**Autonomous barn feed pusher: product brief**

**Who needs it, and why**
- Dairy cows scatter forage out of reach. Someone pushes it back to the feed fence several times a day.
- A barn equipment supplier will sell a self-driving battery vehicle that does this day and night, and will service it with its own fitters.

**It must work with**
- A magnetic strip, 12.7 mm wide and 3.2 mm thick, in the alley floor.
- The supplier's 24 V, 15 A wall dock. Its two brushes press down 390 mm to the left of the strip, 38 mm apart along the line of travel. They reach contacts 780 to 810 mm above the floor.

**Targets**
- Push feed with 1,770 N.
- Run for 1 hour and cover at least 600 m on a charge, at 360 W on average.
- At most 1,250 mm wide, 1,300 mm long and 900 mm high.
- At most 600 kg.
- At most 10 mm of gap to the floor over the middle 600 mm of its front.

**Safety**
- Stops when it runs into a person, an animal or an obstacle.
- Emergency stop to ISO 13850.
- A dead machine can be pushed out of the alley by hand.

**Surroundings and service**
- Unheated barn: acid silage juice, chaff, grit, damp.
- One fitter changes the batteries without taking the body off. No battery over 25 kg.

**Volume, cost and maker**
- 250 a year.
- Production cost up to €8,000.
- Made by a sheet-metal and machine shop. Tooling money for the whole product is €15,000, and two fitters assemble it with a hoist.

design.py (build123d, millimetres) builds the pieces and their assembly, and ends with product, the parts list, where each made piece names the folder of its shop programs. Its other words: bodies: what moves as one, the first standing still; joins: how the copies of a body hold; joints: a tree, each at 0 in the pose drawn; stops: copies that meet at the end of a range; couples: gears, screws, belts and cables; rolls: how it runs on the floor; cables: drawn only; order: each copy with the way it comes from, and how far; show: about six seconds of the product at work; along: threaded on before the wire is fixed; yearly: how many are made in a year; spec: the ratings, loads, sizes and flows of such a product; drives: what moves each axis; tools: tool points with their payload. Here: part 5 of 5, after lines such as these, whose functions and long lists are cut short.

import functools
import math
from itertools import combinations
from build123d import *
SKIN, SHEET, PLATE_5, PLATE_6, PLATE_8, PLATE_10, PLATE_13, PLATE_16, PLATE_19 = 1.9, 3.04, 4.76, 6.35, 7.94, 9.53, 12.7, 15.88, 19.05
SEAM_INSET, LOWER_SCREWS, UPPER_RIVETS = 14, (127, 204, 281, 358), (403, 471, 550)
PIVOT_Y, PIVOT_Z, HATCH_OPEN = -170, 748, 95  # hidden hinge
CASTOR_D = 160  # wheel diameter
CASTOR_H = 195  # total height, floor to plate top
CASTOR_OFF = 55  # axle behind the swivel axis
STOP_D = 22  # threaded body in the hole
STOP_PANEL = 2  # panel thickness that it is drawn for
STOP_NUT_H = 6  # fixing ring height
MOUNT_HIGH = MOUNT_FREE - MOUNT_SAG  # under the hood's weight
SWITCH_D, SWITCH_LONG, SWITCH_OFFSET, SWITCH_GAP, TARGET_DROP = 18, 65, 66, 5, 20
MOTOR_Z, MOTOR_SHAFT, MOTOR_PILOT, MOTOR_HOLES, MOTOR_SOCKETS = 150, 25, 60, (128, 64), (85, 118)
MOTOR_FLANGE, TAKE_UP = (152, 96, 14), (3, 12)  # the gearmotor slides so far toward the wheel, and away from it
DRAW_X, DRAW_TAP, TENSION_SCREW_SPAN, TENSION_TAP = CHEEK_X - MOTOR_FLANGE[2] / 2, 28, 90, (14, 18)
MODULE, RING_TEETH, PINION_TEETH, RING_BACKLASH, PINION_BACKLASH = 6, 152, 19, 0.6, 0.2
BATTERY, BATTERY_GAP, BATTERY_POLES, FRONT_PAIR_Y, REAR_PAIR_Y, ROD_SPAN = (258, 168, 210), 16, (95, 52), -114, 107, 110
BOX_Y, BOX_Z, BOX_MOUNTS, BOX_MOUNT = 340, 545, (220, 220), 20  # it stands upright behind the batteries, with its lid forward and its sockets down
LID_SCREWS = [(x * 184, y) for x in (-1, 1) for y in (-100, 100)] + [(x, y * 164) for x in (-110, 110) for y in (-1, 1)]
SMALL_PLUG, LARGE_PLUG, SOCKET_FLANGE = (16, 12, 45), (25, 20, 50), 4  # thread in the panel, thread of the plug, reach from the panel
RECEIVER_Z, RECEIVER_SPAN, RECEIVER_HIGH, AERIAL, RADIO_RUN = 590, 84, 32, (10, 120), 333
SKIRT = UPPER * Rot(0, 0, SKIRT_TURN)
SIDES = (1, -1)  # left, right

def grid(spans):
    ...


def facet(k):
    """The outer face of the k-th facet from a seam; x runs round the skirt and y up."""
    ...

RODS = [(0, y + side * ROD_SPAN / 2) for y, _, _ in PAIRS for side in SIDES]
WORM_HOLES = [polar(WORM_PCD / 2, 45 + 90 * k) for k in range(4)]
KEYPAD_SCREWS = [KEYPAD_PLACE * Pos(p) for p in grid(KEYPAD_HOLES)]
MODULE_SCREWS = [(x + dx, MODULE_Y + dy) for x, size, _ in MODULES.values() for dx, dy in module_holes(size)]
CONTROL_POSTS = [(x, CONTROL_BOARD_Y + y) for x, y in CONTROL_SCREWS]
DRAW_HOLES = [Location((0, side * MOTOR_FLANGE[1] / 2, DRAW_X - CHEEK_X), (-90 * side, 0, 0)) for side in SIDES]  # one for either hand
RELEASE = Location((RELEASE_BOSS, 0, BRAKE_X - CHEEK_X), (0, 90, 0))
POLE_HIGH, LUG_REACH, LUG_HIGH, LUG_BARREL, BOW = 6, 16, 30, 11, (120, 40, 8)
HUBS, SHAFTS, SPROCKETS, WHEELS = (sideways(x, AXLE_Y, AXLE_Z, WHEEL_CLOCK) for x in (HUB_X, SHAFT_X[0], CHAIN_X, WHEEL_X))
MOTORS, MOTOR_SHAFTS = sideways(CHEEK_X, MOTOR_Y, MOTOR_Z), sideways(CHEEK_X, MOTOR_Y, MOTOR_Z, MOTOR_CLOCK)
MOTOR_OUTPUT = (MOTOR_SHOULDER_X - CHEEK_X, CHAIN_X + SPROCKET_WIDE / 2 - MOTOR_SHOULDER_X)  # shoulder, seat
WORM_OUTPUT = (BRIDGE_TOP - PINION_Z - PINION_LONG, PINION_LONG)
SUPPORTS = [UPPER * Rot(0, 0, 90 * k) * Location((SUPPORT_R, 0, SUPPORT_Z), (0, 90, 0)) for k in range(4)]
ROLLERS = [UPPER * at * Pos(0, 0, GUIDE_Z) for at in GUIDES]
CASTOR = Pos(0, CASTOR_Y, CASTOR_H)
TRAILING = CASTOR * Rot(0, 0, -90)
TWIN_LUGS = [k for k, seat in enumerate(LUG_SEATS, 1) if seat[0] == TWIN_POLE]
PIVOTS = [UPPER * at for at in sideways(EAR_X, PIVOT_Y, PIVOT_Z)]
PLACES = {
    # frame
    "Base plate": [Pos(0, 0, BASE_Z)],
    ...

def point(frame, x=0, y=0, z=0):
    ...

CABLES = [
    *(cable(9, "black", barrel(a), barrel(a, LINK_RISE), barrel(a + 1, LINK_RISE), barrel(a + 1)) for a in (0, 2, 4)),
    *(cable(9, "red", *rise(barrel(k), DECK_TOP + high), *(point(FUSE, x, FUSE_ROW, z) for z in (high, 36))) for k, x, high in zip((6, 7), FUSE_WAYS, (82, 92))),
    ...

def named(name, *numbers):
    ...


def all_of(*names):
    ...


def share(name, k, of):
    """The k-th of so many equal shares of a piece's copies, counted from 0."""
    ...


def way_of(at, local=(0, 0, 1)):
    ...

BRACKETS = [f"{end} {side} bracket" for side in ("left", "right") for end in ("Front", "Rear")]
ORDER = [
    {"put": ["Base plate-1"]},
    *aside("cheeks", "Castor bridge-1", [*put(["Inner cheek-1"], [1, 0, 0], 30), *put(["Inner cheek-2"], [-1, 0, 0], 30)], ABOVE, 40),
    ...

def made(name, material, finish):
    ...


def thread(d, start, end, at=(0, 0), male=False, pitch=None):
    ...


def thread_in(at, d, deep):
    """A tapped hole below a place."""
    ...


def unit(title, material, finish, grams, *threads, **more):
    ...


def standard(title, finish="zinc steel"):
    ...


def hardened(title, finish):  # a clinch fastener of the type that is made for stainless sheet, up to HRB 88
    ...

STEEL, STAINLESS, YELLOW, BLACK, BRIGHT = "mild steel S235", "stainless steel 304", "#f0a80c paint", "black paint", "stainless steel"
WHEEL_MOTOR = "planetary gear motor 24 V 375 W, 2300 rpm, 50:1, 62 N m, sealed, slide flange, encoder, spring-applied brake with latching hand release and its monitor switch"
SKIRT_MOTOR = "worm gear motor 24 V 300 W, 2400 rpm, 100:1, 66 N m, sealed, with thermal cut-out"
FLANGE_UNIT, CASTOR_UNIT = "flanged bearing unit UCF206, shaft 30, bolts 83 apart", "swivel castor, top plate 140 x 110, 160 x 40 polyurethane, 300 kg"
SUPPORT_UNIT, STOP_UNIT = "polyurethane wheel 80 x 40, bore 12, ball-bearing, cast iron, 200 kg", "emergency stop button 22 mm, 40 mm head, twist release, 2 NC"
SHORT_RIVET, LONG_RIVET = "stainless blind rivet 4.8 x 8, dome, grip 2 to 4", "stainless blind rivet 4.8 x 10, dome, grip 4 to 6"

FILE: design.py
BUTTON_UNIT, SWITCH_UNIT = "stainless push button 22 mm, momentary, IP67", "inductive proximity switch M18 x 1, flush, 24 V, PNP, normally open, 8 mm, IP67"
TENSIONER_UNIT = "spring-loaded chain tensioner for 08B-2, swing arm with sliding shoe, 60 N, 40 degrees of travel"
GLAND, DUCT_UNIT = "cable gland M16 x 1.5, nylon, IP68", "slotted cable duct 25 x 80 with cover, 160 long"
CONNECTOR_UNITS = {"Signal": ("M12 A, 8 poles, 2 A", SMALL_PLUG, 22), "Hood": ("12 poles, 8 A", LARGE_PLUG, 45), "Power": ("2 poles, 50 A", LARGE_PLUG, 50), "Battery": ("1 pole, 120 A", LARGE_PLUG, 50)}  # rating, size, grams
# The cut edges of skirt, hood, hatch, covers and chain guards are broken 0.3 by hand, and the base plate's 0.5. That is not drawn
MADE = {
    (STEEL, BLACK): ["Inner cheek", "Outer cheek", "Castor bridge", "Deck", "Roller lug", "Hood post", "Post cap", "Stop ring", "Lifting eye", "Ballast plate", "Drive bridge", "Box stand", "Skirt hoop"],
    (STEEL, "zinc steel"): [*BRACKETS, "Stop disc", "Tension plate"],
    ("structural steel S355", "zinc steel"): ["Track ring", "Gear ring"],
    ("steel C45", "zinc steel"): ["Wheel hub", "Wheel shaft", "Wheel spacer", "Guide roller", "Guide pin", "Pinion"],
    (STAINLESS, BRIGHT): ["Lower panel", "Upper panel", "Chain guard", "Front tray", "Rear tray", "Battery clamp", "Sensor bracket", "Nose cleat", "Shoulder cleat", "Hip cleat", "Hinge bracket", "Left arm", "Right arm"],
    (STAINLESS, YELLOW): ["Front panel", "Left panel", "Right panel", "Rear panel", "Hatch", "Side cover", "Charging cover"],
    ("aluminium 5052-H32", "aluminium"): ["Control box", "Box lid"],
    ("rubber", "black rubber"): ["Scraper"],  # urethane, 85 Shore A
    ("foam", "black foam"): ["Hatch gasket", "Cover gasket", "Box gasket", "Sensor gasket"],
    ("aluminium 6061-T6", "black anodised aluminium"): ["Sensor trough"],
    ("aluminium 5052-H32", "black anodised aluminium"): ["Sensor lid"],
    ("acetal (POM)", "grey plastic"): ["Tongue"],
    ("copper", "tin"): ["Contact"],
    (STAINLESS, BLACK): ["Charging post"],
    ("ASA", "grey plastic"): ["Light housing"],
    ("acrylic", "#22e89a plastic"): ["Lens"],
    ("FR4", "green"): ["Control board", "Guide board", "Light board"],
}
PIECES = {
    **{name: made(name, *kind) for kind, names in MADE.items() for name in names},
    "Base plate": {**made("Base plate", STEEL, BLACK), "threads": [thread(8, PLATE_19, 0, at) for at in RODS]},
    "Wheel gearmotor": unit(WHEEL_MOTOR, "steel", "dark grey paint", 11500, *(thread(8, 0, -MOTOR_FLANGE[2], p) for p in grid(MOTOR_HOLES)), *(thread_in(at, 8, DRAW_TAP) for at in DRAW_HOLES), thread_in(RELEASE, 8, 12)),
    "Release lever": unit("screw-in lever M8 with ball knob, 190 long, for a brake's hand release", "steel", "red paint", 125, thread(8, 0, -10, male=True)),
    "Wheel gearmotor shaft": unit(WHEEL_MOTOR, "steel", "steel", 550, thread(8, sum(MOTOR_OUTPUT) - 0.5, sum(MOTOR_OUTPUT) - 20)),
    "Skirt gearmotor": unit(SKIRT_MOTOR, "aluminium", "blue paint", 8500, *(thread(8, 0, 15, (p.X, p.Y)) for p in WORM_HOLES)),
    "Skirt gearmotor shaft": unit(SKIRT_MOTOR, "steel", "steel", 500, thread(8, sum(WORM_OUTPUT) - 0.5, sum(WORM_OUTPUT) - 20)),
    "Drive wheel": unit("flanged drive wheel 250 x 80, solid rubber tyre with block tread, bore 80, six holes on 110, 500 kg", "rubber on a cast iron centre", "dark grey rubber", 6400),
    "Wheel sprocket": unit("duplex plate sprocket 08B-2, 45 teeth, bore 80, six holes", "steel", "blackened steel", 3000),
    "Motor sprocket": unit("duplex sprocket 08B-2, 15 teeth, bore 25, keyway 8", "steel", "blackened steel", 380),
    "Chain": unit("roller chain 08B-2, duplex, 68 pitches", "steel", "steel", 1170),
    "Tensioner base": unit(TENSIONER_UNIT, "stainless steel", BRIGHT, 85),
    "Tensioner arm": unit(TENSIONER_UNIT, "UHMW-PE", "green plastic", 55),
    "Wheel bearing housing": unit(FLANGE_UNIT, "cast iron", "green paint", 790),
    "Wheel bearing outer ring": unit(FLANGE_UNIT, "bearing steel 100Cr6 with rubber seals", "bright steel", 170),
    "Wheel bearing inner ring": unit(FLANGE_UNIT, "bearing steel 100Cr6", "bright steel", 140),
    "Castor plate": unit(CASTOR_UNIT, "zinc steel", "zinc steel", 723),
    "Castor fork": unit(CASTOR_UNIT, "zinc steel", "zinc steel", 912),
    "Castor wheel": unit(CASTOR_UNIT, "polyurethane", "dark grey plastic", 635),
    "Support wheel centre": unit(SUPPORT_UNIT, "cast iron", "grey paint", 543),
    "Support wheel tread": unit(SUPPORT_UNIT, "polyurethane", "red plastic", 87),
    "Support wheel bearings": unit(SUPPORT_UNIT, "bearing steel", "steel", 92),
    "Roller bearing outer ring": standard("BEARING 6005", "steel"),
    "Roller bearing inner ring": standard("BEARING 6005", "steel"),
    "Circlip": unit("shaft circlip DIN 471 25 x 1.2, groove 23.9 x 1.3", "spring steel", "blackened steel", 2, flexible=True),
    "Wheel key": unit("parallel key DIN6885 A 8 x 7 x 50, steel C45", "steel", "steel", 21),
    "Motor key": unit("parallel key DIN6885 A 8 x 7 x 25, steel C45", "steel", "steel", 10),
    "Gear pin": unit("slotted spring pin ISO 8752 5 x 40, heavy duty", "spring steel", "blackened steel", 4),
    "Hood mount": unit("rubber buffer mount 30 x 30 M8, stud 20 mm and tapped hole", "rubber, 40 shore a", "black rubber", 55, thread(8, 0, -20, male=True), thread(8, MOUNT_HIGH, MOUNT_HIGH - 8)),
    "Box mount": unit("rubber buffer mount 20 x 20 M6, stud 18 mm and tapped hole", "rubber, 55 shore a", "black rubber", 20, thread(6, 0, -18, male=True), thread(6, BOX_MOUNT, BOX_MOUNT - 6)),
    "Battery": unit("AGM battery 12 V 60 Ah, 258 x 168 x 210, M6 terminals, carrying handle", "lead acid in ABS", "dark grey plastic", 20000,
                    *(thread(6, BATTERY[2] + POLE_HIGH, BATTERY[2] + POLE_HIGH - 12, (side * BATTERY_POLES[0], BATTERY_POLES[1])) for side in SIDES)),
    "Cable lug": unit("cable lug 16 mm2, M6, 90 degrees, tinned copper", "copper", "tin", 12),
    "Pole boot": unit("insulating boot for a battery pole with one 16 mm2 lug", "soft PVC", "black rubber", 6),
    "Twin boot": unit("insulating boot for a battery pole with two 16 mm2 lugs", "soft PVC", "black rubber", 9),
    "Ring terminal": unit("ring terminal M4, 4 to 6 mm2, 90 degrees", "copper", "tin", 2),
    "Fuse holder": unit("two-way holder with common outlet for bolt-down fuses, 2 x 50 A 32 V, IP67", "PA6", "black plastic", 220),
    "Isolator": unit("three-pole isolator switch 48 V 125 A, lockable, surface mounted, IP67", "PA6", "red plastic", 380),
    "Charge plug": unit("two-pole socket with its plug, 32 A, surface mounted, IP67", "PA6", "grey plastic", 110),
    "Cable duct": unit(DUCT_UNIT, "PVC", "grey plastic", 50),
    "Duct cover": unit(DUCT_UNIT, "PVC", "grey plastic", 11),
    "Hatch catch": unit("magnetic catch 60 N with door switch, 24 V 3 A, IP67", "zinc steel", "zinc steel", 55),
    "Catch strike": unit("strike plate 92 x 14 x 1.5 for a magnetic catch, two holes 4.9", "zinc steel", "zinc steel", 15),
    "Lid spacer": unit("spacer ring 10 x 5.3 x 2", "aluminium", "aluminium", 0.3),
    "Cover spacer": unit("spacer ring 12 x 6.4 x 2", "PA6", "black plastic", 0.2),
    "Receiver": unit("radio remote control receiver 5 V, 433 MHz, IP67, aerial socket", "ABS", "light grey plastic", 120, thread(6, RECEIVER_HIGH, RECEIVER_HIGH - 8)),
    "Aerial": unit("whip aerial 433 MHz, 120 long, screw-in", "rubber", "black rubber", 14, thread(6, 0, -6, male=True)),
    "Traction driver": unit("two-channel DC motor driver 24 V, 2 x 60 A, a supply terminal for each channel, serial command, enable and speed-limit inputs", "aluminium", "black anodised aluminium", 620),
    "Skirt driver": unit("reversing DC motor driver 24 V 30 A with overload trip (set to 16 A, 28 A for 3 s), current output and enable input", "aluminium", "black anodised aluminium", 220),
    "Fuse block": unit("covered fuse block, 2 x 40 A and 30 A on a common inlet, 5 A on its own, 32 V", "PA6", "black plastic", 170),
    "Contactor": unit("DC contactor 100 A, coil 24 V 0.5 A, with auxiliary contact", "PA6", "black plastic", 380),
    "Charge diode": unit("blocking diode module 60 V 40 A with 25 A fuse", "aluminium", "blue plastic", 130),
    "Keypad": unit("keypad with 4 x 20 display, 5 V, I2C, IP65", "ABS", "blue plastic", 260),
    "Splitter": unit("field-wired junction box, seven M8 sockets and a 12-pole trunk plug, each pin on a terminal of its own, IP67", "PA6", "black plastic", 160),
    "Bump switch": unit(SWITCH_UNIT, "stainless steel", BRIGHT, 60, thread(SWITCH_D, 0, 10 - SWITCH_LONG, male=True, pitch=1)),
    "Bump switch nut": unit(SWITCH_UNIT, "stainless steel", BRIGHT, 7, thread(SWITCH_D, 0, 4, pitch=1)),
    **{f"{kind} gland": unit(GLAND, "PA6", "light grey plastic", 8, thread(16, 0, -9, male=True, pitch=1.5)) for kind in ("Power", "Signal")},
    **{f"{kind} gland nut": unit(GLAND, "PA6", "light grey plastic", 1.5, thread(16, 0, 5, pitch=1.5)) for kind in ("Power", "Signal")},
    **{f"{kind} socket": unit(f"circular panel socket with leads, {rating}, keyed, IP67", "brass", "nickel", grams, thread(d, 0, -d, male=True, pitch=1.5), thread(mate, SOCKET_FLANGE, SOCKET_FLANGE - 9, pitch=1))
       for kind, (rating, (d, mate, _), grams) in CONNECTOR_UNITS.items()},
    **{f"{kind} plug": unit(f"circular cable plug, {rating}, keyed, IP67", "PA6", "black plastic", grams, thread(mate, SOCKET_FLANGE, SOCKET_FLANGE - 8, male=True, pitch=1))
       for kind, (rating, (_, mate, _), grams) in CONNECTOR_UNITS.items()},
    "Small socket nut": unit("panel nut M16 x 1.5", "brass", "nickel", 3, thread(16, 0, 3, pitch=1.5)),
    "Large socket nut": unit("panel nut M25 x 1.5", "brass", "nickel", 8, thread(25, 0, 3.5, pitch=1.5)),
    "Push button": unit(BUTTON_UNIT, "stainless steel", BRIGHT, 32, thread(22, 0, -18, male=True, pitch=1)),
    "Push button nut": unit(BUTTON_UNIT, "stainless steel", BRIGHT, 5, thread(22, 0, 3, pitch=1)),
    "Stop button body": unit(STOP_UNIT, "PA6", "black plastic", 14, thread(STOP_D, -0.5, -13, male=True, pitch=1.5)),
    "Stop button head": unit(STOP_UNIT, "PA6", "red plastic", 14),
    "Stop button nut": unit(STOP_UNIT, "PA6", "grey plastic", 4, thread(STOP_D, -STOP_PANEL, -STOP_PANEL - STOP_NUT_H, pitch=1.5)),
    "Stop button contacts": unit(STOP_UNIT, "PA6", "grey plastic", 28),
    "Stop guard": unit("guard ring for a 22 mm stop button, 58 x 38", "PA6", "yellow plastic", 18),
    "Handle": unit("recessed pull 150 x 40", "PA6", "black plastic", 35),
    "Cable clip": unit("self-adhesive cable clip 20 x 20, eye 9", "PA6", "black plastic", 2),
    "Disc spring": unit("Belleville disc spring 20 x 10.2 x 1.1, free height 1.55, fitted at 1.2", "spring steel", "blackened steel", 2),
    **{name: unit(SHORT_RIVET, "stainless steel", finish, 2, set=True) for name, finish in (("Upper rivet", BRIGHT), ("Hood rivet", YELLOW), ("Handle rivet", BRIGHT), ("Catch rivet", BRIGHT), ("Strike rivet", YELLOW))},
    **{name: unit(LONG_RIVET, "stainless steel", YELLOW, 2.3, set=True) for name in ("Hinge rivet", "Arm rivet", "Post rivet")},
    **{name: unit("large or penny washer M8, 30 x 1.5, stainless", "stainless steel", BRIGHT, 8) for name in ("Scraper washer", "End washer")},
    "Axle washer": unit("heavy washer DIN 6340 M12, 13 x 35 x 5, hardened and tempered, zinc steel", "zinc steel", "zinc steel", 33),
    "Support shim": unit("shim washer 13 x 24 x 2.5, from a set of 1.5 to 3.5 that suits each fork", "zinc steel", "zinc steel", 6),
    "Ring spacer": unit("round spacer M8 x 15, bore 8.4, outside 20, steel", "zinc steel", "zinc steel", 30),
    "Guide board spacer": unit("round spacer M3 x 2, bore 3.2, outside 6, nylon", "PA6", "white plastic", 0.05),
    # Every screw without a lock nut, but for those that carry current or cut their own thread, is set in medium threadlocker.
    "Ballast bolt": standard("ISO4017 M12x50"),
    "Sprocket screw": standard("ISO4762 M8x35"),
    "Wheel screw": standard("ISO4762 M8x25"),
    "Axle screw": standard("ISO4017 M12x25"),
    "Bearing bolt": standard("ISO4017 M10x25"),
    "Motor washer": standard("ISO7089 M8"),
    "Motor screw": standard("ISO4762 M8x25"),
    "Tension plate screw": standard("ISO4762 M6x16"),
    "Tensioner screw": standard("ISO4762 M6x16"),
    "Draw screw": standard("ISO4017 M8x35"),
    "End screw": standard("ISO4762 M8x16"),
    "Guard screw": standard("ISO7380 M6x12", BRIGHT),
    "Castor bolt": standard("ISO4017 M10x16"),
    "Guide board screw": standard("ISO7045 M3x8", BRIGHT),
    "Sensor lid screw": standard("ISO7045 M3x8", BRIGHT),
    "Sensor screw": standard("ISO4762 M5x25", BRIGHT),
    "Sensor bracket screw": standard("ISO7380 M6x16", BRIGHT),
    "Support washer": standard("ISO7089 M12"),
    "Support axle": standard("ISO4017 M12x90"),
    "Support nut": standard("ISO7040 M12"),
    "Ring screw": standard("ISO4762 M8x35"),
    "Guide bolt": standard("ISO4017 M12x100"),
    "Bridge washer": standard("ISO7089 M10"),
    "Bridge bolt": standard("ISO4017 M10x20"),
    "Skirt motor screw": standard("ISO4762 M8x20"),
    "Seam screw": standard("ISO7380 M5x8", BRIGHT),
    "Seam nut": hardened("CLINCH M5", BRIGHT),
    "Scraper bolt": standard("ISO7380 M8x25", BRIGHT),
    "Tier washer": standard("ISO7089 M8", BRIGHT),
    "Tier screw": standard("ISO4762 M8x20", BRIGHT),
    "Battery rod": standard("ROD M8x240"),
    "Tray nut": standard("ISO4032 M8"),
    "Clamp nut": standard("ISO7040 M8"),
    "Pole screw": standard("ISO4762 M6x12", BRIGHT),
    "Deck screw": standard("ISO4762 M5x16"),
    "Duct screw": standard("ISO7380 M5x12", BRIGHT),
    "Stand bolt": standard("ISO4017 M8x16"),
    "Receiver screw": standard("ISO4762 M5x12"),
    "Box nut": standard("ISO7040 M6"),
    **{name: standard("CLINCH M4", BRIGHT) for name in ("Module nut", "Keypad nut")},
    "Splitter nut": hardened("CLINCH M4", BRIGHT),
    "Box screw": standard("ISO7380 M6x8", BRIGHT),
    "Lid nut": standard("CLINCH M5"),
    "Standoff": standard("STANDOFF M3x12"),
    "Module screw": standard("ISO4762 M4x10", BRIGHT),
    "Control board screw": standard("ISO7045 M3x8", BRIGHT),
    "Lid screw": standard("ISO7380 M5x12", BRIGHT),
    "Keypad screw": standard("ISO4762 M4x10", BRIGHT),
    "Bracket nut": standard("CLINCH M6"),
    "Bump target": standard("ISO4017 M10x25"),
    "Target nut": standard("ISO4035 M10"),
    "Mount washer": standard("ISO7089 M8", BRIGHT),
    "Mount screw": standard("ISO4762 M8x25", BRIGHT),
    "Hood screw": standard("ISO7380 M6x10", YELLOW),
    "Cover nut": hardened("CLINCH M6", BRIGHT),
    "Light board screw": standard("TAPPING 2.9x9.5", BRIGHT),
    "Light bolt": standard("ISO7380 M5x14", YELLOW),
    "Light washer": standard("ISO7089 M5", BRIGHT),
    "Light nut": standard("ISO7040 M5", BRIGHT),
    "Friction washer": standard("NYLON M10", "white plastic"),
    "Pivot bolt": standard("ISO4017 M10x25", BRIGHT),
    "Pivot nut": standard("ISO7040 M10", BRIGHT),
    "Splitter screw": standard("ISO4762 M4x10", BRIGHT),
    "Cover screw": standard("ISO7380 M6x10", BRIGHT),
    "Tongue standoff": hardened("STANDOFF M5x14", BLACK),
    "Tongue screw": standard("ISO4762 M5x25", BRIGHT),
    "Contact screw": standard("ISO10642 M4x16", BRIGHT),
    "Terminal screw": standard("ISO4762 M4x5", BRIGHT),
}


def joined(how, *pairs):
    return [[a, b, how] for first, second in pairs for a, b in zip(first, second)]


def repeated(name, times):
    return [copy for copy in named(name) for _ in range(times)]


JOINS = [
    # MIG fillet and plug welds, in a fixture
    *joined("weld", (all_of("Inner cheek", "Outer cheek"), repeated("Base plate", 4)), (named("Inner cheek"), repeated("Castor bridge", 2)),
            (all_of("Inner cheek", "Outer cheek", "Roller lug", "Hood post", "Lifting eye"), repeated("Deck", 18)), (named("Lifting eye"), named("Inner cheek")),
            (named("Post cap"), named("Hood post")), (named("Stop ring"), named("Post cap"))),
    # The rollers' bearings also lie between shoulder, waist and circlip. Clinch nuts and standoffs are locked by sheet that flows into their undercut; they stand as pressed
    *joined("press", (named("Roller bearing outer ring"), repeated("Guide roller", 2)), (named("Roller bearing inner ring"), repeated("Guide pin", 2)),
            (named("Gear pin"), repeated("Track ring", 4)), (named("Gear pin"), repeated("Gear ring", 4)),
            (all_of("Lid nut", "Standoff", "Module nut", "Keypad nut"), repeated("Control box", len(LID_SCREWS + CONTROL_POSTS + MODULE_SCREWS + KEYPAD_SCREWS))),
            (named("Bracket nut"), [copy for name in BRACKETS for copy in repeated(name, 3)]), (named("Cover nut"), repeated("Left panel", 4) + repeated("Right panel", 4)),
            (named("Tongue standoff"), repeated("Charging post", 2)), (named("Splitter nut"), repeated("Hinge bracket", 2)),
            (named("Seam nut"), repeated("Lower panel", len(LOWER_SCREWS)))),
    # The boots grip the lugs' barrels
    *joined("press", (named("Pole boot"), [lug for k, lug in enumerate(named("Cable lug"), 1) if k not in TWIN_LUGS]), (repeated("Twin boot", 2), named("Cable lug", *TWIN_LUGS))),
    *joined("snap", (named("Circlip"), named("Guide pin"))),
    *joined("glue", (named("Lens"), named("Light housing")), (named("Hatch gasket"), named("Hatch")), (named("Cover gasket"), all_of("Left panel", "Right panel")),
            (named("Cable clip"), [copy for name in ("Left panel", "Right panel", "Hatch") for copy in repeated(name, 2)])),
]
BODIES = {
    "frame": ["Base plate-1"],
    **{f"{side} wheel": [*(copy for name in ("Wheel hub", "Drive wheel", "Wheel screw", "Wheel sprocket", "Sprocket screw", "Wheel shaft", "Wheel key", "Wheel spacer", "Axle washer", "Axle screw") for copy in named(name, *share(name, k, 2))),
                         *named("Wheel bearing inner ring", k + 1, k + 3)] for k, side in enumerate(("left", "right"))},
    **{f"{side} motor": [f"{name}-{k}" for name in ("Wheel gearmotor shaft", "Motor sprocket", "Motor key", "End washer", "End screw")] for k, side in ((1, "left"), (2, "right"))},
    "skirt": all_of("Track ring", "Ring spacer", "Ring screw", "Gear ring", "Gear pin", "Lower panel", "Upper panel", "Seam screw", "Seam nut", "Upper rivet", "Skirt hoop",
                    "Scraper", "Scraper washer", "Scraper bolt", "Tier washer", "Tier screw"),
    "pinion": ["Skirt gearmotor shaft-1", "Pinion-1", "Motor key-3", "End washer-3", "End screw-3"],
    "castor fork": ["Castor fork-1"],
    "castor wheel": ["Castor wheel-1"],
    **{f"support {k}": named("Support wheel centre", k) + named("Support wheel tread", k) for k in range(1, 5)},
    **{f"guide {k}": named("Guide roller", k) + named("Roller bearing outer ring", 2 * k - 1, 2 * k) for k in range(1, 5)},
    "hatch": all_of("Hatch", "Hatch gasket", "Catch strike", "Strike rivet", "Left arm", "Right arm", "Arm rivet", "Handle", "Handle rivet", "Stop guard", "Stop button body", "Stop button head", "Stop button nut", "Stop button contacts") + named("Cable clip", 5, 6),
}


def hinge(name, at, axis=None, on="frame", **more):
    return {"name": name, "type": "hinge", "on": on, "moves": name, "at": tuple(at.position), "axis": axis or way_of(at), **more}


PUSH = point(SKIRT, *(facet(1).origin + Vector(0, 0, 150)))
product = {
    "name": "Barn feed pusher",
    "yearly": 250,
    "pieces": PIECES,
    "bodies": BODIES,
    "joins": JOINS,
    "joints": [
        *(hinge(f"{side} {part}", at[k], [1, 0, 0]) for part, at in (("wheel", WHEELS), ("motor", MOTOR_SHAFTS)) for k, side in enumerate(("left", "right"))),
        hinge("skirt", PLACES["Track ring"][0]),
        hinge("pinion", PLACES["Pinion"][0]),
        hinge("castor fork", CASTOR),
        hinge("castor wheel", TRAILING * Pos(-CASTOR_OFF, 0, CASTOR_D / 2 - CASTOR_H), [1, 0, 0], on="castor fork"),
        *(hinge(f"{name} {k + 1}", at) for name, places in (("support", SUPPORTS), ("guide", ROLLERS)) for k, at in enumerate(places)),
        # On each pivot a disc spring presses two nylon faces with 1,500 N: 12 N m in all. Open, the hatch stands past centre.
        hinge("hatch", PIVOTS[0], range=[0, HATCH_OPEN], holds_by=["Friction washer-1", "Left arm-1"]),
    ],
    "stops": [{"joint": "hatch", "at": 0, "between": ["Catch strike-1", "Hatch catch-1"]}, {"joint": "hatch", "at": HATCH_OPEN, "between": ["Left arm-1", "Front panel-1"]}],

    "couples": [
        *({"follows": f"{side} motor", "drive": f"{side} wheel", "between": [f"Motor sprocket-{k}", f"Wheel sprocket-{k}"], "belt": f"Chain-{k}"} for k, side in ((1, "left"), (2, "right"))),
        {"follows": "pinion", "drive": "skirt", "ratio": RING_TEETH / PINION_TEETH, "between": ["Pinion-1", "Gear ring-1"]},
        *({"follows": f"guide {k}", "drive": "skirt", "between": [f"Guide roller-{k}", "Track ring-1"], "friction": True} for k in range(1, 5)),
    ],
    # A wheel: 62 N m through 3:1 gives 180 N m at 15.3 rpm, or 0.2 m/s. The skirt: 66 N m through 8:1 gives 500 N m at 3 rpm; its worm holds it.
    "drives": [
        *({"joint": f"{side} wheel", "by": [f"Wheel gearmotor-{k}", f"Wheel gearmotor shaft-{k}"], "rated": 180, "peak": 320, "speed": 92, "brake": True} for k, side in ((1, "left"), (2, "right"))),
        {"joint": "skirt", "by": ["Skirt gearmotor-1", "Skirt gearmotor shaft-1"], "rated": 500, "peak": 850, "speed": 18},
    ],
    # It carries nothing: its work is the push under "loads".
    "tools": [{"on": "Lower panel-1", "at": tuple(PUSH), "payload_kg": 0}],
    "rolls": {"along": [0, -1, 0], "wheels": [["left wheel", "Drive wheel-1"], ["right wheel", "Drive wheel-2"], ["castor wheel", "Castor wheel-1"]]},
    "cables": CABLES,
    "order": ORDER,
    "show": [
        {"move": {"roll": 600, "skirt": -54}, "seconds": 3, "steady": True, "light": True},
        {"move": {"roll": 200, "skirt": -18, "castor fork": 180}, "seconds": 2, "steady": True},
        {"move": {"hatch": HATCH_OPEN}, "seconds": 1.5},
    ],
    "spec": {"size": [1136, 1168, 813], "grams": 515000, "volts": 24, "watts": 360, "run_hours": 1,
             "loads": [{"on": "Lower panel-1", "newtons": 1770, "way": way_of(SKIRT, tuple(-facet(1).z_dir)), "at": tuple(PUSH)}]},
}
